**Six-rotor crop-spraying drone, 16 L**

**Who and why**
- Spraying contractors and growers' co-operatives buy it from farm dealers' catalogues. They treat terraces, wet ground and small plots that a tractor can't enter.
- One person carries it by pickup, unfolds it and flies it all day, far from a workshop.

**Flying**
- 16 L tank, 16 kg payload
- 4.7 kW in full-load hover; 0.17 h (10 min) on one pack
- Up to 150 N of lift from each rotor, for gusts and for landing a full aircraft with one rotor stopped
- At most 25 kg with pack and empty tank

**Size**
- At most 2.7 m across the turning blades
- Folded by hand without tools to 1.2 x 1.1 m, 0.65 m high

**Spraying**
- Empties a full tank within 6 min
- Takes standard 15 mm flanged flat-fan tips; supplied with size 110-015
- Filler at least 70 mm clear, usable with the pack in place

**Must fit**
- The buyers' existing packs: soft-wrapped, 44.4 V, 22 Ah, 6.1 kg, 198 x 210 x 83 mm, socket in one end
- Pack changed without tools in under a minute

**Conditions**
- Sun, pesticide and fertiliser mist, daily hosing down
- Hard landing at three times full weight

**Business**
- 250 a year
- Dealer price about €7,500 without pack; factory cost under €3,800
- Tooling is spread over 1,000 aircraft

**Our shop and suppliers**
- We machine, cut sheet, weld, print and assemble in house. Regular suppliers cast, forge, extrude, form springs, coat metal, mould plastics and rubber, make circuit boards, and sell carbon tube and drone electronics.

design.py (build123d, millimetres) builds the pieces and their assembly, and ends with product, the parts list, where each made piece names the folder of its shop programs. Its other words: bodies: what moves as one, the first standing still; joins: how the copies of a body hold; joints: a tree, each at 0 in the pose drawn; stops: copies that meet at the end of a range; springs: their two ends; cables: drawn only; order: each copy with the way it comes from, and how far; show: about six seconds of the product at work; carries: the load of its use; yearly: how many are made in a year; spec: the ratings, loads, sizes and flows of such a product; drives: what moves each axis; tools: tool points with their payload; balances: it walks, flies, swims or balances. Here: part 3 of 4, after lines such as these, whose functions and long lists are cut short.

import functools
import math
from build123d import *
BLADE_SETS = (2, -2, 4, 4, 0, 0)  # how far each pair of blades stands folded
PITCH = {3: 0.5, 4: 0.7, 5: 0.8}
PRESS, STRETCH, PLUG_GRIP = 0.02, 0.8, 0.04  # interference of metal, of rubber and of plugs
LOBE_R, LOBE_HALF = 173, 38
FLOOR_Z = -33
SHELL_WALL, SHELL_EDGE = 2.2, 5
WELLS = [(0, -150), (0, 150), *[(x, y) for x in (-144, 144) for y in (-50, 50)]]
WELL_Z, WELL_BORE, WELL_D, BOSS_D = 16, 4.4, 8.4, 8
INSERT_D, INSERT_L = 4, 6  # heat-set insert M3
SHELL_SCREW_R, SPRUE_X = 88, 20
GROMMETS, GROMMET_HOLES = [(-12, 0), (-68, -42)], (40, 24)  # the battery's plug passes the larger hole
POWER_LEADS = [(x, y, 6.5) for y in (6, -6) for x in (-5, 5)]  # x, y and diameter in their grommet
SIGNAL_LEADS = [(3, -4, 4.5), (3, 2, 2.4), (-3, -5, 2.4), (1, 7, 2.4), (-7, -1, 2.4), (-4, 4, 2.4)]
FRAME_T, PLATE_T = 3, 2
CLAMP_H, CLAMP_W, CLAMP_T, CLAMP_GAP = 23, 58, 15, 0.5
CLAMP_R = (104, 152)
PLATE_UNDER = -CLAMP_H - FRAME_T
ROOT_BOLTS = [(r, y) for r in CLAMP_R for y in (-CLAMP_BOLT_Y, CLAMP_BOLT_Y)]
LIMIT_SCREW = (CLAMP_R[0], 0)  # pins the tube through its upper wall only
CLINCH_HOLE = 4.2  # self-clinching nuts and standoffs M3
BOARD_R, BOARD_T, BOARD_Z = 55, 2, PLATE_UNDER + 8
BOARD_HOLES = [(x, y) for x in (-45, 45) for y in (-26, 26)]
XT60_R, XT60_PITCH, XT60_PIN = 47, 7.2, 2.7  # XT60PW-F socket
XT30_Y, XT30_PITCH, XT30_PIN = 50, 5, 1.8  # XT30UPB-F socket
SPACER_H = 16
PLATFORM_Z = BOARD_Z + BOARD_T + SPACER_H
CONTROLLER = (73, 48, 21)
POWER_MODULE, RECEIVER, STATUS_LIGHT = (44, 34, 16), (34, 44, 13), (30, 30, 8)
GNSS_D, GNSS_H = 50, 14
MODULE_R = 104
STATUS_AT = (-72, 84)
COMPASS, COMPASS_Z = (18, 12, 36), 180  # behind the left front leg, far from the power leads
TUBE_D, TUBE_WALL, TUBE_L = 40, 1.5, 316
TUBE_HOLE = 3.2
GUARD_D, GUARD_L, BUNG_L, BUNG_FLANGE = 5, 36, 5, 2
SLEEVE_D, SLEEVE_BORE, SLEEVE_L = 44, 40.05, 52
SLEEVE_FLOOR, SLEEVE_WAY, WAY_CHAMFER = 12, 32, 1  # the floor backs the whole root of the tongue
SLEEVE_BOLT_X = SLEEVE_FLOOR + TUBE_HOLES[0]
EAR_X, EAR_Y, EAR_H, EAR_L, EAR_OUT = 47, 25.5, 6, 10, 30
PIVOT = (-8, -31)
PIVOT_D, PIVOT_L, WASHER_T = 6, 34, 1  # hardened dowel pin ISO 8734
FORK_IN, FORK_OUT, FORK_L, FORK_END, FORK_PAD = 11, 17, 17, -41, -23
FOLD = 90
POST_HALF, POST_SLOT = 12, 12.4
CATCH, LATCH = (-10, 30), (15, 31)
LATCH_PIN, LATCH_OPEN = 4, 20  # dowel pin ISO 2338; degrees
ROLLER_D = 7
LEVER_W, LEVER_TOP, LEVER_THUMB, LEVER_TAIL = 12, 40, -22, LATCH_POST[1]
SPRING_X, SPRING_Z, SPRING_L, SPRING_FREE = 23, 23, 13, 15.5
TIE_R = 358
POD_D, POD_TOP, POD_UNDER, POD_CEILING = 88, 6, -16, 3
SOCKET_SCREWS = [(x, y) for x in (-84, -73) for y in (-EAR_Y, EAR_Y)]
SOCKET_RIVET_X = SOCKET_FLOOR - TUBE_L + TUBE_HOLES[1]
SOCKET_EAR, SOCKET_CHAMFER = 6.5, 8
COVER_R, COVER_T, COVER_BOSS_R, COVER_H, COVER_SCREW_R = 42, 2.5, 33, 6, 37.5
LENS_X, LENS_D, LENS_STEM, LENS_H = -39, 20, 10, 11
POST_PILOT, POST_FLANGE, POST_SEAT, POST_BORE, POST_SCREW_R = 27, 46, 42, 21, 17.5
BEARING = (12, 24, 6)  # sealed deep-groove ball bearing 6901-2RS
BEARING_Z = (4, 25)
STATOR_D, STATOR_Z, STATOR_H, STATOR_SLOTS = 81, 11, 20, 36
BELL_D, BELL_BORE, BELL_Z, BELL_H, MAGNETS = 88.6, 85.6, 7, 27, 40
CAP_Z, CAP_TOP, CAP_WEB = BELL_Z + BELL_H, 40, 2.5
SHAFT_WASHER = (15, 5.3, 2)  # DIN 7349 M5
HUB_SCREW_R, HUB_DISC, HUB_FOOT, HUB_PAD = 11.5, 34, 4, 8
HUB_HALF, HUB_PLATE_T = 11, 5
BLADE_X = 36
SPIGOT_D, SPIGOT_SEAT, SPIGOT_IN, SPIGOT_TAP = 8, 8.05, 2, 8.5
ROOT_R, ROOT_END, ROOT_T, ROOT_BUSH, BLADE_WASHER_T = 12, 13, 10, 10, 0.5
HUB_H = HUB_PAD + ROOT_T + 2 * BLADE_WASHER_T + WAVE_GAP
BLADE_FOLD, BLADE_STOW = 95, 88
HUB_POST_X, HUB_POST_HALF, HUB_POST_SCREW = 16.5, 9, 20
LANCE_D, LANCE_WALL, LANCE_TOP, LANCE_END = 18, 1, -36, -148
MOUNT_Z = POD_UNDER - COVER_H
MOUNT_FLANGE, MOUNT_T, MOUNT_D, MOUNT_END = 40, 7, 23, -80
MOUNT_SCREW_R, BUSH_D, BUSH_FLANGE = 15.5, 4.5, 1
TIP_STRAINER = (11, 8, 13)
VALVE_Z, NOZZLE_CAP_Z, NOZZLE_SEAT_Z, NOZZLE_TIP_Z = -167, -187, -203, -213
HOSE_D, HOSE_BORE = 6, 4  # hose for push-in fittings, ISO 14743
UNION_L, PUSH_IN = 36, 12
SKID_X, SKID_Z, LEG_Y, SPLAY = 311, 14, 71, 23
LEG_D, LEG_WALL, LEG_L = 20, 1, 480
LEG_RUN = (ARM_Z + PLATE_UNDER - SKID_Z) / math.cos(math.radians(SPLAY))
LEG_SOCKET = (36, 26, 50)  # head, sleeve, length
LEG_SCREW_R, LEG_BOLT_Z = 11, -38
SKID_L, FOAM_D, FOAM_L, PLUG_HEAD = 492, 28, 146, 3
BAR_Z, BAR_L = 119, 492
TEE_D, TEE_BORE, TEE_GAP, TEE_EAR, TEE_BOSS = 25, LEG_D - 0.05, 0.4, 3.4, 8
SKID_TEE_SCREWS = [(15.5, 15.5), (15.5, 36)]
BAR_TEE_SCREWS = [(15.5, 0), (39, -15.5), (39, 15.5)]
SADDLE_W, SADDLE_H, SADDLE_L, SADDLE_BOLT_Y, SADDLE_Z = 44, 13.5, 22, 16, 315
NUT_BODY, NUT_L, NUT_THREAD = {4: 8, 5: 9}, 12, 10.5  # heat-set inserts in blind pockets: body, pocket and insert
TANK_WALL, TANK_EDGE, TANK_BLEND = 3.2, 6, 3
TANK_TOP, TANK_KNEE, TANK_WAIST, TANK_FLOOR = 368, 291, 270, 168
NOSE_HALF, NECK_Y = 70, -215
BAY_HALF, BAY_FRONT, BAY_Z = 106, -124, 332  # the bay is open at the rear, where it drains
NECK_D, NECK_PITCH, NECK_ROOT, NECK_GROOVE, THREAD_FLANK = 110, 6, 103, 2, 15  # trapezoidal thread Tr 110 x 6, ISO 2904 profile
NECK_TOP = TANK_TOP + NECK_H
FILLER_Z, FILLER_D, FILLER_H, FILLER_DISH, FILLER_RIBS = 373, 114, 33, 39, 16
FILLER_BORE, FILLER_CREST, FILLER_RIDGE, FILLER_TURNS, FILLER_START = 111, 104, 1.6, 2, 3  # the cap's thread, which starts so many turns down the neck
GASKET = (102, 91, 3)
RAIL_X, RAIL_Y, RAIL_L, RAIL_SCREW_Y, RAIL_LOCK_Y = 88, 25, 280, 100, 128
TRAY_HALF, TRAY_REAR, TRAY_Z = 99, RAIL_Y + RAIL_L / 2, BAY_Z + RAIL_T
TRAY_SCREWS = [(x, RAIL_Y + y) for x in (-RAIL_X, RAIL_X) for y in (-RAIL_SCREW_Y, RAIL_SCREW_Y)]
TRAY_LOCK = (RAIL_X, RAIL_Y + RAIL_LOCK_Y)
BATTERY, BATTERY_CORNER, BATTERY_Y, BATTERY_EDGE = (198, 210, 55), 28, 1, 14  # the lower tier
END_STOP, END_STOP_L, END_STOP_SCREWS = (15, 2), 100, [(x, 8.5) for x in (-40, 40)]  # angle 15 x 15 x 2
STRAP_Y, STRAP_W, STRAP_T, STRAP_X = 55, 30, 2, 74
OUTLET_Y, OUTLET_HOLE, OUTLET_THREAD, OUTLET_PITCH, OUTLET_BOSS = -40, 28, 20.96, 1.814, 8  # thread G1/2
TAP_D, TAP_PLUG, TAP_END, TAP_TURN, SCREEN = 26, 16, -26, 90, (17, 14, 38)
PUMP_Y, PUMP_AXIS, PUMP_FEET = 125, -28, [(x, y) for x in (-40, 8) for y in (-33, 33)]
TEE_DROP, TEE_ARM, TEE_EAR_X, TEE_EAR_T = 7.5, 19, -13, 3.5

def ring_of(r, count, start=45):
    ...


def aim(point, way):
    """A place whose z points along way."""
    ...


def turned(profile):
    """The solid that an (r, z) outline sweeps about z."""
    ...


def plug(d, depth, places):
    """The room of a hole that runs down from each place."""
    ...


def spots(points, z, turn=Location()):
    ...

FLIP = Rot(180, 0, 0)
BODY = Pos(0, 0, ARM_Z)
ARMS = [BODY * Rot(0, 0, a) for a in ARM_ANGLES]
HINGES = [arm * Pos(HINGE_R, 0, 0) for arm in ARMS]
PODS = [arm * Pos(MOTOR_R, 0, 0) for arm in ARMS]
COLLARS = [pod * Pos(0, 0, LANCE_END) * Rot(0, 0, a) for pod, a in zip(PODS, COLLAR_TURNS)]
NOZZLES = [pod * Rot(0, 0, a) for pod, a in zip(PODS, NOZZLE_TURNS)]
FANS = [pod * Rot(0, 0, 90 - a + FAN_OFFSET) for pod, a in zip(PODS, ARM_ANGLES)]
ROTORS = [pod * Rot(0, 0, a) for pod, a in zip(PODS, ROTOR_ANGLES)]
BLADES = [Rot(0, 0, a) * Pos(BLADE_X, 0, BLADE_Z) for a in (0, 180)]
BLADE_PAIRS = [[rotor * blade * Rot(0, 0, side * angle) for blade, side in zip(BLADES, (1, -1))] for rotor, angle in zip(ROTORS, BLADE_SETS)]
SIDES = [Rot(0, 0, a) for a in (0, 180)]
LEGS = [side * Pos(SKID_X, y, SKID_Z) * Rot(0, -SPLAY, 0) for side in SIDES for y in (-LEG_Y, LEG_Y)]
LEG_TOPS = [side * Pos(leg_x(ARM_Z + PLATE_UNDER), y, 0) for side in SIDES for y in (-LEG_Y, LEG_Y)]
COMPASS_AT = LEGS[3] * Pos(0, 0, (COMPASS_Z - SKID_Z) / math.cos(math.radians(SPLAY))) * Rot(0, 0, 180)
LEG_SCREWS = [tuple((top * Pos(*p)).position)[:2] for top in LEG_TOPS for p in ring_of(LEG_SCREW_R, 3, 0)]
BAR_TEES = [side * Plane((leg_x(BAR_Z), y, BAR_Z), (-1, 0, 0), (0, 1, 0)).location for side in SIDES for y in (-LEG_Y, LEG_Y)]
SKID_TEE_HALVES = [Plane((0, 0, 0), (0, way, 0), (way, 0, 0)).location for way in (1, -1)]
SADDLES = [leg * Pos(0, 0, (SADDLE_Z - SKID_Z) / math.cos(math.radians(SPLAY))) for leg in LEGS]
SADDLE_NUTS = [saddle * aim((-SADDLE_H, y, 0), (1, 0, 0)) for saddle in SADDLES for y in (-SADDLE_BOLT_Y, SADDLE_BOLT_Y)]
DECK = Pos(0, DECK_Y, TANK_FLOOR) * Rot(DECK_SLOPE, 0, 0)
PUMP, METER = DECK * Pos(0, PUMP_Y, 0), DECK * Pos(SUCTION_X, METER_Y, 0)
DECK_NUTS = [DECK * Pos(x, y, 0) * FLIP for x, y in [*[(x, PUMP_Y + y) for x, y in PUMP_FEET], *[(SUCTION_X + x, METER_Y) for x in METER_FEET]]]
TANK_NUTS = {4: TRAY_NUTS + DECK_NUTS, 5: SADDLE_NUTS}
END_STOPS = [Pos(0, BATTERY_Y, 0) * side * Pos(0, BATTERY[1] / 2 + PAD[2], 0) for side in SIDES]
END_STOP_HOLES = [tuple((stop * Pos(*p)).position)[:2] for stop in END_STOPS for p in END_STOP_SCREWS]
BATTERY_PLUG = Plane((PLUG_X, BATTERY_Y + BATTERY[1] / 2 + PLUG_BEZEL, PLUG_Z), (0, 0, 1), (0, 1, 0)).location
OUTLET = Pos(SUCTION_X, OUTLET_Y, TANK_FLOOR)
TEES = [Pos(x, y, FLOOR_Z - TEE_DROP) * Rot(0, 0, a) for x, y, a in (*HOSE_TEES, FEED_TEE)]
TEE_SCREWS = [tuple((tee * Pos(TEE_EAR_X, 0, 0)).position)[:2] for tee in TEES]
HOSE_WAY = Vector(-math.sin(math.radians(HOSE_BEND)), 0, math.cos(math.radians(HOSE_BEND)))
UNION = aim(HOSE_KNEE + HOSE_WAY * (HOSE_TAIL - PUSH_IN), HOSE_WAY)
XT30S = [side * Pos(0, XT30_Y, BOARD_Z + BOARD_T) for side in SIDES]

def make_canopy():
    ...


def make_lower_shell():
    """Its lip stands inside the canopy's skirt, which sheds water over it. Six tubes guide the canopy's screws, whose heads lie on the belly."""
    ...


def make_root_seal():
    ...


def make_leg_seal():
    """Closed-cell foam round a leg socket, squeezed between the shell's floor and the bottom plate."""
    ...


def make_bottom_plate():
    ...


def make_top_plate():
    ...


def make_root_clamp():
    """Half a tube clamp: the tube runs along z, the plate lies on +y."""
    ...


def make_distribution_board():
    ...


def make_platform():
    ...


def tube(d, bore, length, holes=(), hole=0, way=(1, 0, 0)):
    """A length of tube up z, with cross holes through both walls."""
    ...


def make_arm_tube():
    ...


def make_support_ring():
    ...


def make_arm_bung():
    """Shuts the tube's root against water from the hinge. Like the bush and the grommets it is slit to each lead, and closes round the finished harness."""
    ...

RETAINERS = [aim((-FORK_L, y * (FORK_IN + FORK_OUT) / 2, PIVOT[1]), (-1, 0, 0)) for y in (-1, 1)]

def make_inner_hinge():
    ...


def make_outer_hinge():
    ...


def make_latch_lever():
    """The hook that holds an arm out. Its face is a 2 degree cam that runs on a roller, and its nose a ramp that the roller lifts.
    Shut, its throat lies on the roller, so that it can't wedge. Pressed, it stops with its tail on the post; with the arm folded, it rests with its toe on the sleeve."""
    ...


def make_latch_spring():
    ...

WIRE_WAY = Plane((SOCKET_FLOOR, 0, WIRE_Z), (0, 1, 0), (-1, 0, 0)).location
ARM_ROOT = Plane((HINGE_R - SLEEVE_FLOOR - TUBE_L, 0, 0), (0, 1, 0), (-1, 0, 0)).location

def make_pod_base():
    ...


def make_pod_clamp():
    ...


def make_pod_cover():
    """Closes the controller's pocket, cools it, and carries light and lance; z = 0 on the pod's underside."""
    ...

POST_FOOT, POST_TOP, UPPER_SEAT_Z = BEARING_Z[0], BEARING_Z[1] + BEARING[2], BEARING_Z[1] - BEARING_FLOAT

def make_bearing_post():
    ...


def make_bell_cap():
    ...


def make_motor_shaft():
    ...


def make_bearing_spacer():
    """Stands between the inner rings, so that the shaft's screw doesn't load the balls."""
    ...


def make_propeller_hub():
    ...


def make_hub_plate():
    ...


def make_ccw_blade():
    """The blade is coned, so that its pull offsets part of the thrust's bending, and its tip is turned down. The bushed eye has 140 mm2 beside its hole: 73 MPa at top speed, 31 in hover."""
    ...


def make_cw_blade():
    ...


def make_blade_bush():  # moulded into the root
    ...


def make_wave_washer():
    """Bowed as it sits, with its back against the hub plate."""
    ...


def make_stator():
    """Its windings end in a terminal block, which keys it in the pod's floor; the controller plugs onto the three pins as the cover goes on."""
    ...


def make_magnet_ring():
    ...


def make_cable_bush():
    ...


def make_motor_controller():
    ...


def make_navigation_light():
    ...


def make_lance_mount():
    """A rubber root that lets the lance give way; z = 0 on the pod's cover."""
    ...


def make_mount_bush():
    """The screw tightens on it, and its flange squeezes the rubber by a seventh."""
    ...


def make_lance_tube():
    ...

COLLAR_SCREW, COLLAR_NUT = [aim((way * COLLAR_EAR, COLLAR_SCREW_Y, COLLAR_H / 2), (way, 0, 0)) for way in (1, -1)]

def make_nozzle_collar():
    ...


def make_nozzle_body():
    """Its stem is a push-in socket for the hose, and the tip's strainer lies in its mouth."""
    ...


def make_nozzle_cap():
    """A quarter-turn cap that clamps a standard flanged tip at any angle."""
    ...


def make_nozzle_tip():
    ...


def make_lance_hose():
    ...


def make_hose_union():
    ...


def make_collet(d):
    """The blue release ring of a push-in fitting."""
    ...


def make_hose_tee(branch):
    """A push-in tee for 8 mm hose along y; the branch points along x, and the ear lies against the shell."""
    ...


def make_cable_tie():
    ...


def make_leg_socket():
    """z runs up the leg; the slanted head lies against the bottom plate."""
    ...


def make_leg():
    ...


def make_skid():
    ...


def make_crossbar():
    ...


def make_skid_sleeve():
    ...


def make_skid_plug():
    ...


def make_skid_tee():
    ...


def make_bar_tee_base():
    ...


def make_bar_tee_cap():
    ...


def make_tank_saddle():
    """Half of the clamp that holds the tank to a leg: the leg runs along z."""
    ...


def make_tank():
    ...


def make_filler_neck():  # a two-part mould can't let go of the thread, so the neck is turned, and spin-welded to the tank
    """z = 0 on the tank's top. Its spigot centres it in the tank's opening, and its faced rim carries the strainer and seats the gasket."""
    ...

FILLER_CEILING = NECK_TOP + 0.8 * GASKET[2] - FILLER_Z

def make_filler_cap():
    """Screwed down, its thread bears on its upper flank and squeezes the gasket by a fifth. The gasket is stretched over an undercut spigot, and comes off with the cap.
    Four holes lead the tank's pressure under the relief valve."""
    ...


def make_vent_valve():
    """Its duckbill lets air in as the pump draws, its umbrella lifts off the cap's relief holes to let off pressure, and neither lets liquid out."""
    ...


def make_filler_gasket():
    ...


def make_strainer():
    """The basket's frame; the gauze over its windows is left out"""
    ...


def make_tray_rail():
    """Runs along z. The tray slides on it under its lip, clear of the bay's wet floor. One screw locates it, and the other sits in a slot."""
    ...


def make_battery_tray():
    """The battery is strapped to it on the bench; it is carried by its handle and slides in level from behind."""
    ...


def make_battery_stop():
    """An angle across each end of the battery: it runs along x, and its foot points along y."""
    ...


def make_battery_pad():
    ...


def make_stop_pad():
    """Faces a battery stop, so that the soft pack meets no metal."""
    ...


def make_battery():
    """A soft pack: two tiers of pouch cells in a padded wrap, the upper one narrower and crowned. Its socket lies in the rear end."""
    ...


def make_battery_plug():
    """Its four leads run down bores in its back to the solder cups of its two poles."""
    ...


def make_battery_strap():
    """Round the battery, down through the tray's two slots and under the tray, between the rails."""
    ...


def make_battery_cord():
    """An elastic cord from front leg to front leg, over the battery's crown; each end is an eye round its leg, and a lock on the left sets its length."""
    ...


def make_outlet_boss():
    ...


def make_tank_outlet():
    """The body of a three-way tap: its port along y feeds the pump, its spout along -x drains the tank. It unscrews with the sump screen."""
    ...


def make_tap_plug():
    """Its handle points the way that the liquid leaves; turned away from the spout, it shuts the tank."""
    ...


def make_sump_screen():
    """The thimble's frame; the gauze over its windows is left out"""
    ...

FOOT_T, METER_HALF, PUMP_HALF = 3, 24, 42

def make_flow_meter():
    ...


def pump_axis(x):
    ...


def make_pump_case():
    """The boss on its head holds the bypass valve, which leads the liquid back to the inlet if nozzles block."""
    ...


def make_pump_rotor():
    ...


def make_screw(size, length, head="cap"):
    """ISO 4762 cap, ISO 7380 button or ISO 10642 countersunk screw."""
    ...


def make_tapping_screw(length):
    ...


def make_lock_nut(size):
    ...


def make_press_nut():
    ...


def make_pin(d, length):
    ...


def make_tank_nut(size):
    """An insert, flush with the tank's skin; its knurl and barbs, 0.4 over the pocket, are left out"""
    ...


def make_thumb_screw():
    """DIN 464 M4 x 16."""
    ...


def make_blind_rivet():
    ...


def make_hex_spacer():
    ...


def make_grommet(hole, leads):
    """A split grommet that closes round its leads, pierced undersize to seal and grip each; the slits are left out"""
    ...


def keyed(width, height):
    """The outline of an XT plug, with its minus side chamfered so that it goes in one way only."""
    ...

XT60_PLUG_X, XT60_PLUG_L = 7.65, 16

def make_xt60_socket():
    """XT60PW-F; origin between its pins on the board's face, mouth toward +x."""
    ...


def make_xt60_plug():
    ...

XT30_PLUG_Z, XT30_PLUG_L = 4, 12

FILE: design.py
def make_xt30_socket():
    with BuildPart() as socket:
        extrude(keyed(10.2, 5.2), XT30_PLUG_Z, dir=(0, 0, 1))
        extrude(keyed(8.8, 3.8), XT30_PLUG_Z + 6, dir=(0, 0, 1))
        add(plug(XT30_PIN - 0.2, BOARD_T + 1, [Pos(x * XT30_PITCH / 2, 0, 0) for x in (-1, 1)]))
    return socket.part


def make_xt30_plug():
    with BuildPart() as part:
        extrude(keyed(10.2, 5.2), XT30_PLUG_L, dir=(0, 0, 1))
        extrude(keyed(8.8 - PLUG_GRIP, 3.8 - PLUG_GRIP), 6, dir=(0, 0, 1), mode=Mode.SUBTRACT)
    return part.part


def make_module(size):
    with BuildPart() as module:
        with BuildSketch():
            RectangleRounded(*size[:2], 3)
        extrude(amount=size[2])
        chamfer(module.edges().group_by(Axis.Z)[-1], 1)
    return module.part


def make_satellite_receiver():
    return turned([(0, 0), (GNSS_D / 2, 0), (GNSS_D / 2, GNSS_H - 5), (GNSS_D / 2 - 4, GNSS_H - 1), (GNSS_D / 2 - 10, GNSS_H), (0, GNSS_H)])


def make_compass():
    """Its back is hollowed for the leg, which runs along z."""
    with BuildPart() as compass:
        with BuildSketch():
            with Locations((0, LEG_D / 2 + COMPASS[1] / 2 - 4)):
                RectangleRounded(*COMPASS[:2], 2)
            Circle(LEG_D / 2 + 0.05, mode=Mode.SUBTRACT)
        extrude(amount=COMPASS[2] / 2, both=True)
    return compass.part


def each(frames, places, piece):
    """A copy at every place of every frame."""
    return [frame * place * piece for frame in frames for place in places]


HERE = [Location()]
TUBE_ENDS = [Plane((way * SLEEVE_FLOOR, 0, 0), (0, 0, 1), (way, 0, 0)).location for way in (-1, 1)]
CLAMP_HALVES = [Plane((r, 0, 0), (0, way, 0), (1, 0, 0)).location for r in CLAMP_R for way in (-1, 1)]
SLEEVE_SCREWS = [(way * EAR_X, y) for way in (-1, 1) for y in (-EAR_Y, EAR_Y)]
SLEEVE_BOLTS = [(way * SLEEVE_BOLT_X, 0) for way in (-1, 1)]
SKID_ENDS = [aim((SKID_X, way * SKID_L / 2, SKID_Z), (0, way, 0)) for way in (-1, 1)]
LEG_BOLT_SEATS, M4_WASHER = [aim((0, way * LEG_SOCKET[1] / 2, LEG_RUN + LEG_BOLT_Z), (0, way, 0)) for way in (-1, 1)], 0.8
SADDLE_HALVES = [Rot(0, 0, a) for a in (90, -90)]
TEE_RUN_MOUTHS = [aim((0, y * TEE_ARM, 0), (0, -y, 0)) for y in (-1, 1)]
TOP_Z = CLAMP_H + FRAME_T
BOARD_TOP = BOARD_Z + BOARD_T
NECK = Pos(0, NECK_Y, 0)
RAILS = [Plane((way * RAIL_X, RAIL_Y, BAY_Z), (way, 0, 0), (0, -way, 0)).location for way in (-1, 1)]
TRAY_TOP = TRAY_Z + PLATE_T

if __name__ == "__main__":
    assembly = Compound(children=[
        BODY * make_canopy(),  # Canopy
        BODY * make_lower_shell(),  # Lower shell
        *each([BODY], spots(WELLS, WELL_Z, FLIP), extrude(Circle(INSERT_D / 2) - Circle(1.5), -INSERT_L)),  # Canopy insert
        *each([BODY], spots(WELLS, FLOOR_Z, FLIP), make_screw(3, 55)),  # Canopy screw
        *each(ARMS, [Pos(SHELL_SCREW_R, 0, -CLAMP_H)], make_tapping_screw(9.5)),  # Shell screw
        BODY * Pos(*GROMMETS[0], FLOOR_Z) * make_grommet(GROMMET_HOLES[0], POWER_LEADS),  # Power grommet
        BODY * Pos(*GROMMETS[1], FLOOR_Z) * make_grommet(GROMMET_HOLES[1], SIGNAL_LEADS),  # Signal grommet
        *each(ARMS, [aim((LOBE_R - SHELL_WALL / 2 - 0.3, 0, 0), (1, 0, 0))], make_root_seal()),  # Root seal
        *each([BODY * Pos(0, 0, FLOOR_Z + SHELL_WALL)], LEG_TOPS, make_leg_seal()),  # Leg seal
        BODY * Pos(0, 0, PLATE_UNDER) * make_bottom_plate(),  # Bottom plate
        BODY * Pos(0, 0, CLAMP_H) * make_top_plate(),  # Top plate
        *each(ARMS, CLAMP_HALVES, make_root_clamp()),  # Root clamp
        *each(ARMS, spots(ROOT_BOLTS, TOP_Z), make_screw(3, 55)),  # Root bolt
        *each(ARMS, [Pos(*LIMIT_SCREW, TOP_Z)], make_screw(3, 8)),  # Limit screw
        *each(ARMS, spots(ROOT_BOLTS, PLATE_UNDER, FLIP), make_press_nut()),  # Press nut
        *each([BODY], spots(BOARD_HOLES, PLATE_UNDER), tube(CLINCH_HOLE, 3, BOARD_Z - PLATE_UNDER)),  # Board standoff
        BODY * Pos(0, 0, BOARD_Z) * make_distribution_board(),  # Distribution board
        *each(ARMS, [Pos(XT60_R, 0, BOARD_TOP)], make_xt60_socket()),  # Arm socket
        *each(ARMS, [Pos(XT60_R + XT60_PLUG_X, 0, BOARD_TOP)], make_xt60_plug()),  # Arm plug
        *each([BODY], XT30S, make_xt30_socket()),  # Accessory socket
        *each([BODY * Pos(0, 0, XT30_PLUG_Z)], XT30S, make_xt30_plug()),  # Accessory plug
        *each([BODY], spots(BOARD_HOLES, BOARD_TOP), make_hex_spacer()),  # Platform spacer
        BODY * Pos(0, 0, PLATFORM_Z) * make_platform(),  # Controller platform
        *each([BODY], spots(BOARD_HOLES, PLATFORM_Z + PLATE_T), make_screw(3, 8, "button")),  # Platform screw
        BODY * Pos(0, 0, PLATFORM_Z + PLATE_T) * make_module(CONTROLLER),  # Flight controller
        BODY * Pos(0, MODULE_R, TOP_Z) * make_module(POWER_MODULE),  # Power module
        BODY * Rot(0, 0, 30) * Pos(MODULE_R, 0, TOP_Z) * make_module(RECEIVER),  # Radio receiver
        BODY * Pos(0, -MODULE_R, TOP_Z) * make_satellite_receiver(),  # Satellite receiver
        COMPASS_AT * make_compass(),  # Compass
        BODY * Pos(*STATUS_AT, FLOOR_Z) * FLIP * make_module(STATUS_LIGHT),  # Status light

        *each(HINGES, TUBE_ENDS, make_arm_tube()),  # Arm tube
        *each(HINGES, TUBE_ENDS, make_support_ring()),  # Support ring
        *each(HINGES, spots(SLEEVE_BOLTS, -GUARD_L / 2), tube(GUARD_D, TUBE_HOLE, GUARD_L)),  # Bolt guard
        *each(ARMS, [ARM_ROOT], make_arm_bung()),  # Arm bung
        *each(HINGES, HERE, make_inner_hinge()),  # Inner hinge
        *each(HINGES, HERE, make_outer_hinge()),  # Outer hinge
        *each(HINGES, spots(SLEEVE_SCREWS, EAR_H), make_screw(3, 12)),  # Sleeve screw
        *each(HINGES, spots(SLEEVE_BOLTS, SLEEVE_D / 2), make_screw(3, 50)),  # Sleeve bolt
        *each(HINGES, spots(SLEEVE_BOLTS, -SLEEVE_D / 2, FLIP), make_lock_nut(3)),  # Sleeve nut
        *each(HINGES, [aim((PIVOT[0], -PIVOT_L / 2, PIVOT[1]), (0, 1, 0))], make_pin(PIVOT_D, PIVOT_L)),  # Pivot pin
        *each(HINGES, [aim((PIVOT[0], y * FORK_IN, PIVOT[1]), (0, -y, 0)) for y in (-1, 1)], tube(12, PIVOT_D + 0.1, WASHER_T)),  # Pivot washer
        *each(HINGES, [place * Pos(0, 0, 8 - FORK_L - PIVOT[0] + PIVOT_D / 2) for place in RETAINERS], make_screw(3, 8)),  # Pivot screw
        *each(HINGES, [aim((x, -POST_HALF, z), (0, 1, 0)) for x, z in (CATCH, LATCH)], make_pin(LATCH_PIN, 2 * POST_HALF)),  # Latch pin
        *each(HINGES, [aim((CATCH[0], -LEVER_W / 2, CATCH[1]), (0, 1, 0))], tube(ROLLER_D, LATCH_PIN + 0.05, LEVER_W)),  # Catch roller
        *each(HINGES, HERE, make_latch_lever()),  # Latch lever
        *each(HINGES, [Pos(SPRING_X, 0, SPRING_Z)], make_latch_spring()),  # Latch spring
        *each(ARMS, [Pos(TIE_R, 0, 0)], make_cable_tie()),  # Cable tie
        *each(PODS, HERE, make_pod_base()),  # Pod base
        *each(PODS, [WIRE_WAY], make_cable_bush()),  # Cable bush
        *each(PODS, HERE, make_pod_clamp()),  # Pod clamp
        *each(PODS, spots(SOCKET_SCREWS, SOCKET_EAR), make_screw(3, 12)),  # Pod clamp screw
        *each(PODS, [Pos(SOCKET_RIVET_X, 0, SLEEVE_D / 2)], make_blind_rivet()),  # Pod rivet
        *each(PODS, [Pos(0, 0, POD_UNDER)], make_pod_cover()),  # Pod cover
        *each(PODS, spots(ring_of(COVER_SCREW_R, 4), POD_UNDER - COVER_T, FLIP), make_screw(3, 8, "sunk")),  # Cover screw
        *each(PODS, [Pos(0, 0, POD_UNDER)], make_motor_controller()),  # Motor controller
        *each(PODS, [Pos(LENS_X, 0, POD_UNDER - COVER_T)], make_navigation_light()),  # Navigation light
        *each(PODS, HERE, make_bearing_post()),  # Bearing post
        *each(PODS, spots(ring_of(POST_SCREW_R, 4), POD_CEILING, FLIP), make_screw(3, 8)),  # Post screw
        *each(PODS, [Pos(0, 0, STATOR_Z)], make_stator()),  # Stator
        *each(PODS, [Pos(0, 0, z) for z in BEARING_Z], tube(BEARING[1], 16.4, BEARING[2])),  # Bearing outer ring
        *each(ROTORS, [Pos(0, 0, z) for z in BEARING_Z], tube(15.8, BEARING[0], BEARING[2])),  # Bearing inner ring
        *each(ROTORS, [Pos(0, 0, POST_FOOT + BEARING[2])], make_bearing_spacer()),  # Bearing spacer
        *each(ROTORS, HERE, make_motor_shaft()),  # Motor shaft
        *each(ROTORS, [Pos(0, 0, POST_FOOT) * FLIP], tube(*SHAFT_WASHER)),  # Shaft washer
        *each(ROTORS, [Pos(0, 0, POST_FOOT - SHAFT_WASHER[2]) * FLIP], make_screw(5, 10, "button")),  # Shaft screw
        *each(ROTORS, HERE, make_bell_cap()),  # Bell cap
        *each(ROTORS, [Pos(0, 0, BELL_Z)], make_magnet_ring()),  # Magnet ring
        *each(ROTORS, [Pos(0, 0, CAP_TOP)], make_propeller_hub()),  # Propeller hub
        *each(ROTORS, spots(ring_of(HUB_SCREW_R, 4), CAP_TOP + HUB_FOOT), make_screw(3, 10)),  # Hub screw
        *each(ROTORS, [blade * Pos(0, 0, z) for z in (-ROOT_T / 2 - BLADE_WASHER_T, ROOT_T / 2) for blade in BLADES], tube(2 * HUB_HALF, SPIGOT_D + 0.1, BLADE_WASHER_T)),  # Blade washer
        *each(ROTORS, [blade * Pos(0, 0, ROOT_T / 2 + BLADE_WASHER_T) for blade in BLADES], make_wave_washer()),  # Wave washer
        *each(HERE, sum(BLADE_PAIRS[0::2], []), make_ccw_blade()),  # CCW blade
        *each(HERE, sum(BLADE_PAIRS[1::2], []), make_cw_blade()),  # CW blade
        *each(HERE, sum(BLADE_PAIRS[0::2], []), make_blade_bush()),  # CCW blade bush
        *each(HERE, sum(BLADE_PAIRS[1::2], []), make_blade_bush()),  # CW blade bush
        *each(ROTORS, [Pos(0, 0, CAP_TOP + HUB_H)], make_hub_plate()),  # Hub plate
        *each(ROTORS, [Pos(x, 0, CAP_TOP + HUB_H + HUB_PLATE_T) for x in (BLADE_X, -BLADE_X)], make_screw(4, 10, "sunk")),  # Blade screw
        *each(ROTORS, [Pos(x, 0, CAP_TOP + HUB_H + HUB_PLATE_T) for x in (HUB_POST_SCREW, -HUB_POST_SCREW)], make_screw(3, 10)),  # Hub plate screw
        *each(PODS, [Pos(0, 0, MOUNT_Z)], make_lance_mount()),  # Lance mount
        *each(PODS, spots(ring_of(MOUNT_SCREW_R, 4), MOUNT_Z), make_mount_bush()),  # Mount bush
        *each(PODS, spots(ring_of(MOUNT_SCREW_R, 4), MOUNT_Z - MOUNT_T, FLIP), make_screw(3, 12)),  # Mount screw
        *each(PODS, [Pos(0, 0, LANCE_END)], make_lance_tube()),  # Lance tube
        *each(COLLARS, HERE, make_nozzle_collar()),  # Nozzle collar
        *each(COLLARS, [COLLAR_SCREW], make_screw(3, 12)),  # Collar screw
        *each(COLLARS, [COLLAR_NUT], make_lock_nut(3)),  # Collar nut
        *each(NOZZLES, HERE, make_nozzle_body()),  # Nozzle body
        *each(NOZZLES, HERE, make_nozzle_cap()),  # Nozzle cap
        *each(FANS, HERE, make_nozzle_tip()),  # Nozzle tip
        *each(PODS, [Pos(0, 0, NOZZLE_SEAT_Z)], tube(*TIP_STRAINER)),  # Tip strainer
        *each(PODS, HERE, make_lance_hose()),  # Lance hose
        *each(PODS, [UNION], make_hose_union()),  # Hose union
        *each(PODS, [UNION, UNION * Pos(0, 0, UNION_L) * FLIP], make_collet(HOSE_D)),  # Union collet
        *each([BODY], TEES[:6], make_hose_tee(HOSE_D)),  # Hose tee
        BODY * TEES[6] * make_hose_tee(10),  # Feed tee
        *each([BODY * tee for tee in TEES[:6]], TEE_RUN_MOUTHS, make_collet(8)),  # Tee collet
        *each([BODY], spots(TEE_SCREWS, FLOOR_Z - TEE_EAR_T, FLIP), make_tapping_screw(9.5)),  # Hose tee screw
        *each(LEGS, [Pos(0, 0, LEG_RUN)], make_leg_socket()),  # Leg socket
        *each([BODY], spots(LEG_SCREWS, -CLAMP_H), make_screw(4, 12)),  # Leg socket screw
        *each(LEGS, [Pos(0, 0, LEG_D / 2)], make_leg()),  # Leg
        *each(LEGS, LEG_BOLT_SEATS, tube(9, 4.3, M4_WASHER)),  # Leg washer
        *each(LEGS, [LEG_BOLT_SEATS[0] * Pos(0, 0, M4_WASHER)], make_screw(4, 35)),  # Leg bolt
        *each(LEGS, [LEG_BOLT_SEATS[1] * Pos(0, 0, M4_WASHER)], make_lock_nut(4)),  # Leg nut
        *each(SIDES, [SKID_ENDS[0] * FLIP], make_skid()),  # Skid
        *each(SIDES, [end * Pos(0, 0, PLUG_HEAD) * FLIP for end in SKID_ENDS], make_skid_sleeve()),  # Skid sleeve
        *each(SIDES, SKID_ENDS, make_skid_plug()),  # Skid plug
        *each(LEGS, SKID_TEE_HALVES, make_skid_tee()),  # Skid tee
        *each(LEGS, [half * place for half in SKID_TEE_HALVES for place in spots(SKID_TEE_SCREWS, TEE_EAR)], make_tapping_screw(9.5)),  # Skid tee screw
        *each(HERE, [Plane((-BAR_L / 2, y, BAR_Z), (0, 1, 0), (1, 0, 0)).location for y in (-LEG_Y, LEG_Y)], make_crossbar()),  # Crossbar
        *each(BAR_TEES, HERE, make_bar_tee_base()),  # Bar tee base
        *each(BAR_TEES, HERE, make_bar_tee_cap()),  # Bar tee cap
        *each(BAR_TEES, spots(BAR_TEE_SCREWS, -TEE_EAR, FLIP), make_tapping_screw(9.5)),  # Bar tee screw
        make_tank(),  # Tank
        NECK * Pos(0, 0, TANK_TOP) * make_filler_neck(),  # Filler neck
        *each(SADDLES, SADDLE_HALVES, make_tank_saddle()),  # Tank saddle
        *each(TANK_NUTS[5], HERE, make_tank_nut(5)),  # Saddle nut
        *each(SADDLE_NUTS, [Pos(0, 0, 2 * SADDLE_H)], make_screw(5, 35, "button")),  # Saddle screw
        *each(TANK_NUTS[4], HERE, make_tank_nut(4)),  # Tank nut
        *each(RAILS, HERE, make_tray_rail()),  # Tray rail
        *each(HERE, spots(TRAY_SCREWS, TRAY_Z - 0.3), make_screw(4, 12, "sunk")),  # Tray screw
        Pos(*TRAY_LOCK, TRAY_TOP) * make_thumb_screw(),  # Tray lock
        *each(DECK_NUTS, [Pos(0, 0, FOOT_T)], make_screw(4, 12)),  # Pump screw
        NECK * Pos(0, 0, FILLER_Z) * make_filler_cap(),  # Filler cap
        NECK * Pos(0, 0, FILLER_Z) * make_vent_valve(),  # Vent valve
        NECK * Pos(0, 0, FILLER_Z + FILLER_CEILING - GASKET[2]) * make_filler_gasket(),  # Filler gasket
        NECK * Pos(0, 0, NECK_TOP) * make_strainer(),  # Strainer
        OUTLET * make_outlet_boss(),  # Outlet boss
        OUTLET * make_tank_outlet(),  # Tank outlet
        OUTLET * make_tap_plug(),  # Tap plug
        OUTLET * Pos(0, 0, 2) * make_sump_screen(),  # Sump screen
        METER * make_flow_meter(),  # Flow meter
        PUMP * make_pump_case(),  # Pump case
        PUMP * pump_axis(0) * make_pump_rotor(),  # Pump rotor
        Pos(0, 0, TRAY_Z) * make_battery_tray(),  # Battery tray
        Pos(0, BATTERY_Y, TRAY_TOP) * make_battery_pad(),  # Battery pad
        *each(END_STOPS, [Pos(0, 0, TRAY_TOP)], make_battery_stop()),  # Battery stop
        *each(END_STOPS, [Pos(0, 0, TRAY_TOP + END_STOP[0] / 2) * Rot(90, 0, 0)], make_stop_pad()),  # Stop pad
        *each(HERE, spots(END_STOP_HOLES, TRAY_Z, FLIP), make_screw(3, 10, "button")),  # Stop screw
        *each(HERE, spots(END_STOP_HOLES, TRAY_TOP + END_STOP[1]), make_lock_nut(3)),  # Stop nut
        make_battery(),  # Battery
        BATTERY_PLUG * make_battery_plug(),  # Battery plug
        Pos(0, STRAP_Y, 0) * make_battery_strap(),  # Battery strap
        Pos(0, -LEG_Y, 0) * make_battery_cord(),  # Battery cord
    ])


# ================================================================ The product
def copies(name, count, first=1):
    return [f"{name}-{n}" for n in range(first, first + count)]


def of(name, k, count=1):
    """The copies that belong to arm or leg k, counted from 0."""
    return copies(name, count, k * count + 1)


def one(name, k, count=1, index=0):
    return of(name, k, count)[index]


def blades(k, part="blade"):
    return of(f"CW {part}" if k % 2 else f"CCW {part}", k // 2, 2)


def at(place, *point):
    return [round(v, 3) for v in (place * Pos(*point)).position]


def way(place, *direction):
    return [round(v, 6) for v in (place * Pos(*Vector(*direction).normalized())).position - place.position]


def made(folder, material, finish, **more):
    return {"folder": folder, "material": material, "finish": finish, **more}


def bought(name, finish, grams=None, material=None, **more):
    return {"bought": name, "finish": finish, **({"grams": grams} if grams else {}), **({"material": material} if material else {}), **more}


def carbon(d, wall, length):
    """Stock tube, which its supplier cuts to length and pierces; 1.55 g a cm3."""
    return bought(f"roll-wrapped carbon fibre tube {d} x {d - 2 * wall:g} x {length}, ground to h9", "#1b1b1c plastic", round(math.pi * (d - wall) * wall * length * 1.55e-3), "carbon fibre")


def standard(name):
    return {"bought": name, "finish": "stainless steel"}


def thread(male, d, pitch, start, end):
    return {"male": male, "d": d, "pitch": pitch, "from": start, "to": end}


ALUMINIUM, DURAL, NYLON, RUBBER = "aluminium 6061-T6", "aluminium 7075-T6", "PA6-GF30", "rubber EPDM"
ANODISED, BLACK, RED, WHITE = "#1b1b1c anodised", "#1a1a1a plastic", "#c4121a plastic", "#e6e6df plastic"
YELLOW, BLUE, GREEN = "#e8a818 plastic", "#2446a8 plastic", "#1c9a62 plastic"
MOTOR = "frameless outrunner motor 8120, 100 rpm/V, 44 V 1200 W"
BLADE_UNITS = {hand: f"folding propeller blade 30 x 9 inch, {turn}, carbon-filled nylon with a bushed root" for hand, turn in (("CCW", "counter-clockwise"), ("CW", "clockwise"))}
PUMP_UNIT = "diaphragm pump 5 L/min 5 bar with bypass relief valve at 4.5 bar, on its brushless motor, 44 V 60 W"
NOZZLE = "spray nozzle with push-in inlet 6 mm, diaphragm drip stop, 100 mesh strainer, quarter-turn cap and flat-fan tip 110-015"
CAP_UNIT = "tank cap with trapezoidal thread 110 x 6, with captive gasket and vent and pressure relief valve, 0.05 bar"
TAP_UNIT = "three-way tank tap G1/2 with 50 mesh screen, drain spout and push-in 10 mm"
UNION_UNIT, TEE_UNIT = "push-in union 6 mm", "push-in reducing tee 8-6-8 mm"

pieces = {
    "Canopy": made("canopy", "ASA", RED),
    "Lower shell": made("lower_shell", "ASA", RED),
    "Root seal": made("root_seal", RUBBER, "black rubber"),
    "Leg seal": made("leg_seal", "foam", "black foam"),
    "Bottom plate": made("bottom_plate", ALUMINIUM, ANODISED),  # 60 HRB, soft enough for the clinch nuts
    "Top plate": made("top_plate", DURAL, ANODISED),
    "Root clamp": made("root_clamp", DURAL, ANODISED),
    "Distribution board": made("distribution_board", "FR4", BLACK),
    "Controller platform": made("controller_platform", ALUMINIUM, ANODISED),
    "Arm tube": carbon(TUBE_D, TUBE_WALL, TUBE_L),
    "Support ring": made("support_ring", ALUMINIUM, "aluminium"),
    "Inner hinge": made("inner_hinge", ALUMINIUM, ANODISED),
    "Outer hinge": made("outer_hinge", ALUMINIUM, ANODISED),
    "Latch lever": made("latch_lever", DURAL, ANODISED),
    "Latch spring": made("latch_spring", "stainless steel 304", "stainless steel"),
    "Pod base": made("pod_base", ALUMINIUM, ANODISED),
    "Pod clamp": made("pod_clamp", ALUMINIUM, ANODISED),
    "Pod cover": made("pod_cover", ALUMINIUM, ANODISED),
    "Bearing post": made("bearing_post", ALUMINIUM, ANODISED),
    "Bearing spacer": made("bearing_spacer", ALUMINIUM, "aluminium"),
    "Motor shaft": made("motor_shaft", "stainless steel 303", "stainless steel"),
    "Bell cap": made("bell_cap", ALUMINIUM, ANODISED),
    "Propeller hub": made("propeller_hub", DURAL, ANODISED),
    "Hub plate": made("hub_plate", DURAL, ANODISED),
    "Lance mount": made("lance_mount", RUBBER, "black rubber"),
    "Lance tube": carbon(LANCE_D, LANCE_WALL, LANCE_TOP - LANCE_END),
    "Nozzle collar": made("nozzle_collar", NYLON, BLACK),
    "Leg socket": made("leg_socket", ALUMINIUM, ANODISED),
    "Leg": carbon(LEG_D, LEG_WALL, LEG_L),
    "Skid": carbon(LEG_D, LEG_WALL, SKID_L),
    "Crossbar": carbon(LEG_D, LEG_WALL, BAR_L),
    "Skid sleeve": made("skid_sleeve", "foam", "black foam"),
    "Skid tee": made("skid_tee", NYLON, BLACK),
    "Bar tee base": made("bar_tee_base", NYLON, BLACK),
    "Bar tee cap": made("bar_tee_cap", NYLON, BLACK),
    "Tank": made("tank", "HDPE", WHITE),
    "Filler neck": made("filler_neck", "HDPE", WHITE),
    "Tank saddle": made("tank_saddle", "aluminium 6063-T6", ANODISED),
    "Tray rail": made("tray_rail", "acetal (POM)", BLACK),
    "Battery stop": made("battery_stop", "aluminium 6063-T6", ANODISED),
    "Battery tray": made("battery_tray", ALUMINIUM, ANODISED),
    "Battery pad": made("battery_pad", RUBBER, "black rubber"),
    "Stop pad": made("stop_pad", RUBBER, "black rubber"),
    # Machine screws without a lock nut have medium thread locker, or a nylon patch next to plastics, which is listed as no join
    **{name: standard(size) for size, names in {
        "INSERT M3x6": ["Canopy insert"], "CLINCH M3": ["Press nut"], "STANDOFF M3x8": ["Board standoff"],
        "ISO4762 M3x8": ["Pivot screw", "Limit screw", "Post screw"], "ISO4762 M3x10": ["Hub screw", "Hub plate screw"],
        "ISO4762 M3x12": ["Sleeve screw", "Pod clamp screw", "Mount screw", "Collar screw"], "ISO4762 M3x50": ["Sleeve bolt"], "ISO4762 M3x55": ["Root bolt", "Canopy screw"],
        "ISO4762 M4x12": ["Leg socket screw", "Pump screw"], "ISO4762 M4x35": ["Leg bolt"],
        "ISO7380 M3x8": ["Platform screw"], "ISO7380 M3x10": ["Stop screw"], "ISO7380 M5x10": ["Shaft screw"], "ISO7380 M5x35": ["Saddle screw"],
        "ISO10642 M3x8": ["Cover screw"], "ISO10642 M4x10": ["Blade screw"], "ISO10642 M4x12": ["Tray screw"],
        "ISO10511 M3": ["Sleeve nut", "Collar nut", "Stop nut"], "ISO10511 M4": ["Leg nut"], "ISO7089 M4": ["Leg washer"],
        "TAPPING 2.9x9.5": ["Shell screw", "Hose tee screw", "Skid tee screw", "Bar tee screw"],
        "ISO2338 4x24": ["Latch pin"], "BEARING 6901": ["Bearing outer ring", "Bearing inner ring"]}.items() for name in names},
    "Shaft washer": bought("thick washer DIN 7349 M5, 200 HV", "stainless steel", material="stainless steel 304"),
    "Pivot pin": bought("hardened stainless dowel pin ISO 8734 C1 6 x 34", "stainless steel", material="stainless steel 420"),
    "Pivot washer": bought("graphite-filled nylon thrust washer 6 x 12 x 1", BLACK, material="PA6"),
    "Blade washer": bought("nylon friction washer 8 x 22 x 0.5", BLACK, material="PA6"),
    "Wave washer": bought("wave spring washer 8.4 x 21 x 0.5, 1.3 free, 130 N/mm", "stainless steel", material="stainless spring steel 301", flexible=True),
    "Catch roller": bought("self-lubricating polymer bush 4 x 7 x 12", BLACK, material="acetal (POM)"),
    "Bolt guard": bought("nylon spacer sleeve 3.2 x 5 x 36", WHITE, material="PA6"),
    "Tray lock": bought("knurled thumb screw DIN 464 M4 x 16", "stainless steel", material="stainless steel 303", threads=[thread(True, 4, PITCH[4], [0, 0, 0], [0, 0, -16])]),
    "Pod rivet": bought("blind rivet ISO 15983 3.2 x 8", "blackened steel", material="stainless steel 304", set=True),
    "Platform spacer": bought("hexagon spacer M3 x 16, male and female", "brass", material="brass C360", threads=[thread(True, 3, PITCH[3], [0, 0, 0], [0, 0, -7]), thread(False, 3, PITCH[3], [0, 0, SPACER_H], [0, 0, SPACER_H - 8])]),
    **{name: bought(f"knurled and barbed heat-set insert M{size}", "stainless steel", material="stainless steel 316", threads=[thread(False, size, PITCH[size], [0, 0, 0], [0, 0, -NUT_THREAD])])
       for name, size in (("Tank nut", 4), ("Saddle nut", 5))},
    **{name: bought(f"split rubber grommet {hole}", "black rubber", material=RUBBER) for name, hole in zip(("Power grommet", "Signal grommet"), GROMMET_HOLES)},
    "Mount bush": bought("flanged spacer bush 3.2 x 4.5 x 6", "stainless steel", material="stainless steel 303"),
    "Cable bush": bought("split rubber cable bush 22 x 11", "black rubber", material=RUBBER),
    "Arm bung": bought("split rubber tube bung 37", "black rubber", material=RUBBER),
    "Cable tie": bought("cable tie 200 x 4", BLACK, material="PA6", flexible=True),
    "Skid plug": bought("ribbed tube plug 20 x 1", "#333333 plastic", material="LDPE"),
    "Stator": bought(MOTOR, "copper", 340),
    "Magnet ring": bought(MOTOR, "#1b1b1c paint", 125),
    "Motor controller": bought("potted field-oriented motor controller 44 V 80 A, 100 A peak", BLACK, 80),
    "Navigation light": bought("LED navigation light with lens, 5 V 1 W", "clear", 4, "PC"),
    **{f"{hand} blade": bought(unit, "#303233 plastic", 78, NYLON) for hand, unit in BLADE_UNITS.items()},
    **{f"{hand} blade bush": bought(unit, "stainless steel", 2, "stainless steel 303") for hand, unit in BLADE_UNITS.items()},
    "Nozzle body": bought(NOZZLE, BLACK, 22, "acetal (POM)"),
    "Nozzle cap": bought(NOZZLE, GREEN, 7, "acetal (POM)"),
    "Nozzle tip": bought(NOZZLE, GREEN, 2, "acetal (POM)"),
    "Tip strainer": bought(NOZZLE, GREEN, 1, "PP"),  # its gauze is left out
    "Lance hose": bought("polyurethane hose 6 x 4, 10 bar", "clear", material="TPU", flexible=True, tube=HOSE_D),
    "Hose union": bought(UNION_UNIT, BLACK, 5, "PBT-GF30"),
    "Union collet": bought(UNION_UNIT, BLUE, 0.3, "acetal (POM)"),
    "Hose tee": bought(TEE_UNIT, BLACK, 11, "PBT-GF30"),
    "Tee collet": bought(TEE_UNIT, BLUE, 0.4, "acetal (POM)"),
    "Feed tee": bought("push-in reducing tee 8-10-8 mm", BLACK, 13, "PBT-GF30"),
    "Filler cap": bought(CAP_UNIT, WHITE, material="PP"),
    "Filler gasket": bought(CAP_UNIT, "black rubber", material="rubber FKM"),
    "Vent valve": bought(CAP_UNIT, WHITE, material="silicone"),
    "Strainer": bought("filler basket strainer 83 mm, 20 mesh", WHITE, material="PP"),
    "Outlet boss": bought("spin-weld tank boss G1/2", WHITE, material="HDPE", threads=[thread(False, OUTLET_THREAD, OUTLET_PITCH, [0, 0, -OUTLET_BOSS], [0, 0, TANK_WALL])]),
    "Tank outlet": bought(TAP_UNIT, BLACK, material="PP", threads=[thread(True, OUTLET_THREAD, OUTLET_PITCH, [0, 0, -OUTLET_BOSS], [0, 0, 2])]),  # sealed with PTFE tape
    "Tap plug": bought(TAP_UNIT, BLACK, material="PP"),
    "Sump screen": bought(TAP_UNIT, BLUE, material="PP"),
    "Flow meter": bought("turbine flow meter 0.5 to 8 L/min, 5 V 0.1 W", BLACK, 55, "acetal (POM)"),
    "Pump case": bought(PUMP_UNIT, BLACK, 300, NYLON),
    "Pump rotor": bought(PUMP_UNIT, "stainless steel", 90, "stainless steel 304"),
    "Battery": bought("lithium polymer battery pack 12S 44.4 V 22 Ah 25C in a soft padded wrap, with protection board, thermistor, CAN gauge for voltage, current and charge, and socket", "#161414 plastic", 6100),
    "Battery plug": bought("anti-spark plug, two 10 mm poles and four signal pins, 250 A, 400 A peak", BLACK, 45, "PA6"),
    "Battery strap": bought("hook-and-loop webbing strap 30 x 750", "black fabric", material="fabric", flexible=True),
    "Battery cord": bought("elastic shock cord 7 mm with two eyes", "black rubber", material="rubber NR"),
    "Arm socket": bought("XT60PW-F board socket, 60 A", YELLOW, 4, "PA6"),
    "Arm plug": bought("XT60 cable plug, 60 A", YELLOW, 4, "PA6"),
    "Accessory socket": bought("XT30UPB-F board socket, 15 A", YELLOW, 1, "PA6"),
    "Accessory plug": bought("XT30U cable plug, 15 A", YELLOW, 1, "PA6"),
    "Flight controller": bought("flight controller with inertial units and barometer, 5 V 5 W", "aluminium", 90),
    "Power module": bought("power module 11 to 60 V in, 5 V 3 A out, with voltage sense", BLACK, 40),
    "Radio receiver": bought("radio receiver with telemetry, 2.4 GHz, 5 V 1 W", BLACK, 18),
    "Satellite receiver": bought("satellite receiver, 5 V 0.5 W", BLACK, 40),
    "Compass": bought("potted compass module, 5 V 0.1 W", BLACK, 10),
    "Status light": bought("LED status light, 5 V 1 W", "clear", 14, "PC"),
}

UP, DOWN = [0, 0, 1], [0, 0, -1]
bodies = {"frame": ["Bottom plate-1"], "pump rotor": ["Pump rotor-1"], "tap plug": ["Tap plug-1"], "filler cap": ["Filler cap-1", "Filler gasket-1", "Vent valve-1"]}
joints = [{"name": "pump", "type": "hinge", "on": "frame", "moves": "pump rotor", "at": at(PUMP, 0, 0, PUMP_AXIS), "axis": [1, 0, 0]},
          {"name": "filler", "type": "screw", "on": "frame", "moves": "filler cap", "at": [0, NECK_Y, NECK_TOP], "axis": UP, "pitch": NECK_PITCH, "range": [0, 360 * (FILLER_START + 0.5)], "comes_out": True},
          {"name": "tap", "type": "hinge", "on": "frame", "moves": "tap plug", "at": at(OUTLET, 0, 0, TAP_END), "axis": UP, "range": [-TAP_TURN, TAP_TURN], "holds_by": ["Tank outlet-1", "Tap plug-1"]}]  # shut, spray, drain
drives = [{"joint": "pump", "by": ["Pump case-1", "Pump rotor-1"], "rated": 0.12, "peak": 0.3, "speed": 21000, "brake": False}]  # 44 W at the shaft from 60 W
joins, stops, springs, cables, arm_steps, blade_steps = [], [], [], [], [], []


def join(kind, first, *others):
    joins.extend([first, other, kind] for other in others)


def put(names, direction, travel):
    return {"put": [names] if isinstance(names, str) else names, "from": direction, "travel": travel}


def released(k):
    """Before an arm folds, its blades are laid back along it and its latch is pressed."""
    turn = BLADE_STOW - BLADE_SETS[k]
    return {f"blade {k + 1}a": turn, f"blade {k + 1}b": -turn, f"latch {k + 1}": LATCH_OPEN}


def in_place(names, how):
    return {"put": [names] if isinstance(names, str) else names, "in_place": how}

for k, (arm, hinge, pod, rotor) in enumerate(zip(ARMS, HINGES, PODS, ROTORS)):
    n, out, across = k + 1, way(arm, 1, 0, 0), way(arm, 0, 1, 0)
    inward = way(arm, -1, 0, 0)
    inner_tube, outer_tube = of("Arm tube", k, 2)
    inner_ring, outer_ring = of("Support ring", k, 2)
    catch_pin, latch_pin = of("Latch pin", k, 2)
    roller, guards, bushes = one("Catch roller", k), of("Bolt guard", k, 2), blades(k, "blade bush")
    inner, outer, lever = one("Inner hinge", k), one("Outer hinge", k), one("Latch lever", k)
    races, cones, washers = of("Bearing outer ring", k, 2), of("Bearing inner ring", k, 2), of("Blade washer", k, 4)
    bodies[f"arm {n}"] = [outer_tube, outer_ring, guards[1], outer, latch_pin, one("Sleeve bolt", k, 2, 1), one("Sleeve nut", k, 2, 1), *of("Sleeve screw", k, 4)[2:], *races, *of("Union collet", k, 2),
                          *[one(name, k) for name in ("Latch spring", "Pod base", "Cable bush", "Pod clamp", "Pod rivet", "Pod cover", "Motor controller", "Navigation light", "Bearing post", "Stator", "Lance mount",
                                                      "Lance tube", "Nozzle collar", "Collar screw", "Collar nut", "Nozzle body", "Nozzle cap", "Nozzle tip", "Tip strainer", "Lance hose", "Hose union")],
                          *[copy for name in ("Pod clamp screw", "Cover screw", "Post screw", "Mount bush", "Mount screw") for copy in of(name, k, 4)]]
    bodies[f"latch {n}"] = [lever]
    bodies[f"rotor {n}"] = [*[one(name, k) for name in ("Bell cap", "Magnet ring", "Motor shaft", "Bearing spacer", "Shaft washer", "Shaft screw", "Propeller hub", "Hub plate")],
                            *cones, *washers, *of("Wave washer", k, 2), *of("Hub screw", k, 4), *of("Blade screw", k, 2), *of("Hub plate screw", k, 2)]
    joints += [{"name": f"fold {n}", "type": "hinge", "on": "frame", "moves": f"arm {n}", "at": at(hinge, PIVOT[0], 0, PIVOT[1]), "axis": across, "range": [0, FOLD], "after": released(k), "holds_by": [lever, roller]},
               # With the arm folded, a lever that is let go drops 4 degrees past 0, onto its toe
               {"name": f"latch {n}", "type": "hinge", "on": f"arm {n}", "moves": f"latch {n}", "at": at(hinge, LATCH[0], 0, LATCH[1]), "axis": across, "range": [0, LATCH_OPEN]},
               {"name": f"rotor {n}", "type": "hinge", "on": f"arm {n}", "moves": f"rotor {n}", "at": at(pod, 0, 0, STATOR_Z), "axis": DOWN if k % 2 else UP}]
    stops += [{"joint": f"fold {n}", "at": end, "between": [outer, inner]} for end in (0, FOLD)]
    stops += [{"joint": f"latch {n}", "at": 0, "between": [lever, roller]}, {"joint": f"latch {n}", "at": LATCH_OPEN, "between": [lever, outer]}]
    springs.append({"copy": one("Latch spring", k), "from": [f"arm {n}", at(hinge, SPRING_X, 0, SPRING_Z)], "to": [f"latch {n}", at(hinge, SPRING_X, 0, SPRING_Z + SPRING_L)]})
    drives.append({"joint": f"rotor {n}", "by": [one("Stator", k), one("Magnet ring", k)], "rated": 2.6, "peak": 5, "speed": 27000, "brake": False})  # 0.095 N m an ampere; top speed on a charged pack
    for side, sign, blade, bush, place, washer in zip("ab", (1, -1), blades(k), bushes, BLADES, washers[2:]):
        name, swing = f"blade {n}{side}", [end - sign * BLADE_SETS[k] for end in (-BLADE_FOLD, BLADE_FOLD)]
        bodies[name] = [blade, bush]
        blade_steps.append(put([blade, bush], UP, 15))
        joints.append({"name": name, "type": "hinge", "on": f"rotor {n}", "moves": name, "at": at(rotor * place, 0, 0, 0), "axis": UP, "range": swing, "holds_by": [washer, blade]})  # pressed by the wave washer
        stops += [{"joint": name, "at": end, "between": [blade, one("Propeller hub", k)]} for end in swing]
    join("clamp", inner_tube, inner, *of("Root clamp", k, 4))
    join("clamp", outer_tube, outer, one("Pod base", k), one("Pod clamp", k))
    join("glue", inner_tube, inner_ring)
    join("glue", outer_tube, outer_ring)
    join("press", inner_tube, one("Root seal", k), one("Arm bung", k))  # stretched on, and squeezed in
    join("tie", one("Cable tie", k), inner_tube)
    join("press", one("Pod base", k), one("Cable bush", k))
    join("press", one("Stator", k), one("Motor controller", k))  # plugged: sprung contacts hold it
    join("press", inner, catch_pin)
    join("press", outer, latch_pin)
    join("crimp", one("Pod rivet", k), one("Pod clamp", k), outer_tube)  # pulled with a rivet gun
    join("glue", one("Pod cover", k), one("Motor controller", k), one("Navigation light", k))  # heat-conducting silicone
    join("glue", one("Bearing post", k), one("Stator", k))
    join("glue", one("Pod base", k), one("Stator", k))  # silicone round the terminal block keeps spray off the phase pins
    join("glue", one("Bearing post", k), *races)  # retaining compound
    join("press", one("Motor shaft", k), one("Bell cap", k))
    join("glue", one("Bell cap", k), one("Magnet ring", k))
    join("glue", one("Lance mount", k), one("Lance tube", k))
    join("clamp", one("Nozzle collar", k), one("Lance tube", k), one("Nozzle body", k))
    join("press", one("Lance hose", k), one("Nozzle body", k), one("Hose union", k))  # each end in a collet's teeth and seal
    join("solder", "Distribution board-1", one("Arm socket", k))
    join("press", one("Arm socket", k), one("Arm plug", k))  # plugged: sprung contacts hold it
    bolts, nuts, screws = of("Sleeve bolt", k, 2), of("Sleeve nut", k, 2), of("Sleeve screw", k, 4)
    arm_steps += [
        {"group": f"bell {n}", "steps": [{"put": of("Bell cap", k)}, put(of("Motor shaft", k), UP, 45), put(of("Magnet ring", k), DOWN, 35)]},
        {"group": f"cover {n}", "steps": [{"put": of("Pod cover", k)}, put(of("Motor controller", k), UP, 20), put(of("Navigation light", k), DOWN, 20)]},
        {"group": f"pod {n}", "steps": [
            {"put": of("Pod base", k)}, put(of("Bearing post", k), UP, 20), put(of("Post screw", k, 4), DOWN, 40), put([races[0], cones[0]], DOWN, 35),
            put(of("Bearing spacer", k), UP, 30), put([races[1], cones[1]], UP, 15), put(of("Stator", k), UP, 35), put(f"@bell {n}", UP, 45), put(of("Shaft washer", k), DOWN, 30), put(of("Shaft screw", k), DOWN, 40),
            put(f"@cover {n}", DOWN, 25), put(of("Cover screw", k, 4), DOWN, 20), put(of("Cable bush", k), inward, 55)]},
        *[{"group": f"ring {n}{end}", "steps": [{"put": [ring]}, put(guard, UP, 45)]} for end, ring, guard in zip("ab", (inner_ring, outer_ring), guards)],
        {"group": f"outer arm {n}", "steps": [
            {"put": [outer_tube]}, put(f"@ring {n}b", inward, 45), put(outer, inward, 60), put(bolts[1], UP, 70), put(nuts[1], DOWN, 25), put(screws[2:], UP, 45),
            put(f"@pod {n}", out, 60), put(of("Pod clamp", k), UP, 45), put(of("Pod clamp screw", k, 4), UP, 50), put(of("Pod rivet", k), UP, 30)]},
        {"group": f"whole arm {n}", "steps": [
            {"put": [inner_tube]}, put(f"@ring {n}a", out, 45), put(inner, out, 60), put(bolts[0], UP, 70), put(nuts[0], DOWN, 25), put(screws[:2], UP, 45), put(of("Root seal", k), inward, 90),
            put(roller, UP, 20), put(catch_pin, across, 45), put(f"@outer arm {n}", out, 40), put(of("Pivot washer", k, 2), DOWN, 20), put(of("Pivot pin", k), across, 50), put(of("Pivot screw", k, 2), inward, 12),
            put(of("Latch spring", k), UP, 25), {"put": [lever], "path": [[0.7 * v for v in inward], [0, 0, 25]]}, put(latch_pin, across, 45), put(of("Arm bung", k), inward, 20)]},
        {"group": f"lance {n}", "steps": [
            {"put": of("Lance tube", k)}, put(of("Nozzle collar", k), DOWN, 20), put([*of("Nozzle body", k), *of("Nozzle cap", k), *of("Nozzle tip", k), *of("Tip strainer", k)], DOWN, 30),
            put(of("Collar screw", k), way(COLLARS[k], 1, 0, 0), 20), put(of("Collar nut", k), way(COLLARS[k], -1, 0, 0), 10),
            in_place(of("Lance hose", k), "threaded"), put([*of("Hose union", k), *of("Union collet", k, 2)], way(pod, *HOSE_WAY), 20)]}]

join("press", "Bottom plate-1", *copies("Press nut", 24), *copies("Board standoff", 4))
join("press", "Canopy-1", *copies("Canopy insert", 6))  # knurled and melted in
join("snap", "Lower shell-1", "Power grommet-1", "Signal grommet-1")
join("solder", "Distribution board-1", *copies("Accessory socket", 2))
join("glue", "Controller platform-1", "Flight controller-1")  # this and the next two: double-sided foam tape, which damps and peels off
join("glue", "Top plate-1", "Power module-1", "Radio receiver-1", "Satellite receiver-1")
join("glue", "Lower shell-1", "Status light-1", *copies("Leg seal", 4))
join("glue", "Leg-4", "Compass-1")
join("press", "Tank-1", *copies("Saddle nut", 8), *copies("Tank nut", 11))  # melted into their pockets, as the rotational mould holds no inserts
join("weld", "Tank-1", "Filler neck-1", "Outlet boss-1")  # spin-welded
join("rests", "Strainer-1", "Filler neck-1")
join("glue", "Battery tray-1", "Battery pad-1")
join("press", "Battery-1", "Battery plug-1")  # plugged: sprung contacts hold it
join("tie", "Battery strap-1", "Battery-1")  # round battery and tray, closed by hook and loop
join("tie", "Battery cord-1", "Leg-1", "Leg-4")  # looped round the legs, and unhooked to change the battery
for k in range(2):
    join("glue", one("Battery stop", k), one("Stop pad", k))
    join("press", one("Accessory socket", k), one("Accessory plug", k))  # plugged: sprung contacts hold it
    join("press", one("Skid", k), *of("Skid sleeve", k, 2), *of("Skid plug", k, 2))  # the sleeves are stretched on; the plugs grip by ribs that are drawn as a plain seat
for k, (leg, saddle, tee) in enumerate(zip(LEGS, SADDLES, BAR_TEES)):
    halves, bar_halves = of("Skid tee", k, 2), [one("Bar tee base", k), one("Bar tee cap", k)]
    join("clamp", one("Leg", k), *halves, *bar_halves, *of("Tank saddle", k, 2))
    join("clamp", one("Skid", k // 2), *halves)
    join("clamp", one("Crossbar", int(k in (1, 2))), *bar_halves)


def down_leg(k):
    return way(LEGS[k], 0, 0, -1)


def outboard(k, sign=1):
    return way(LEGS[k], sign, 0, 0)


BELOW_DECK = way(DECK, 0, 0, -1)
order = [
    {"put": ["Bottom plate-1"]}, put(copies("Press nut", 24) + copies("Board standoff", 4), DOWN, 15),
    {"group": "tub", "steps": [{"put": ["Lower shell-1"]}, put(copies("Leg seal", 4), UP, 40), put("Status light-1", DOWN, 10)]},
    put("@tub", DOWN, 60), put(copies("Shell screw", 6), UP, 55),
    *[put(of("Leg socket", k), down_leg(k), 30) for k in range(4)], put(copies("Leg socket screw", 12), UP, 55),
    *[put([*of("Hose tee", k), *of("Tee collet", k, 2)], DOWN, 70) for k in range(6)], put("Feed tee-1", DOWN, 70), put(copies("Hose tee screw", 7), DOWN, 70),
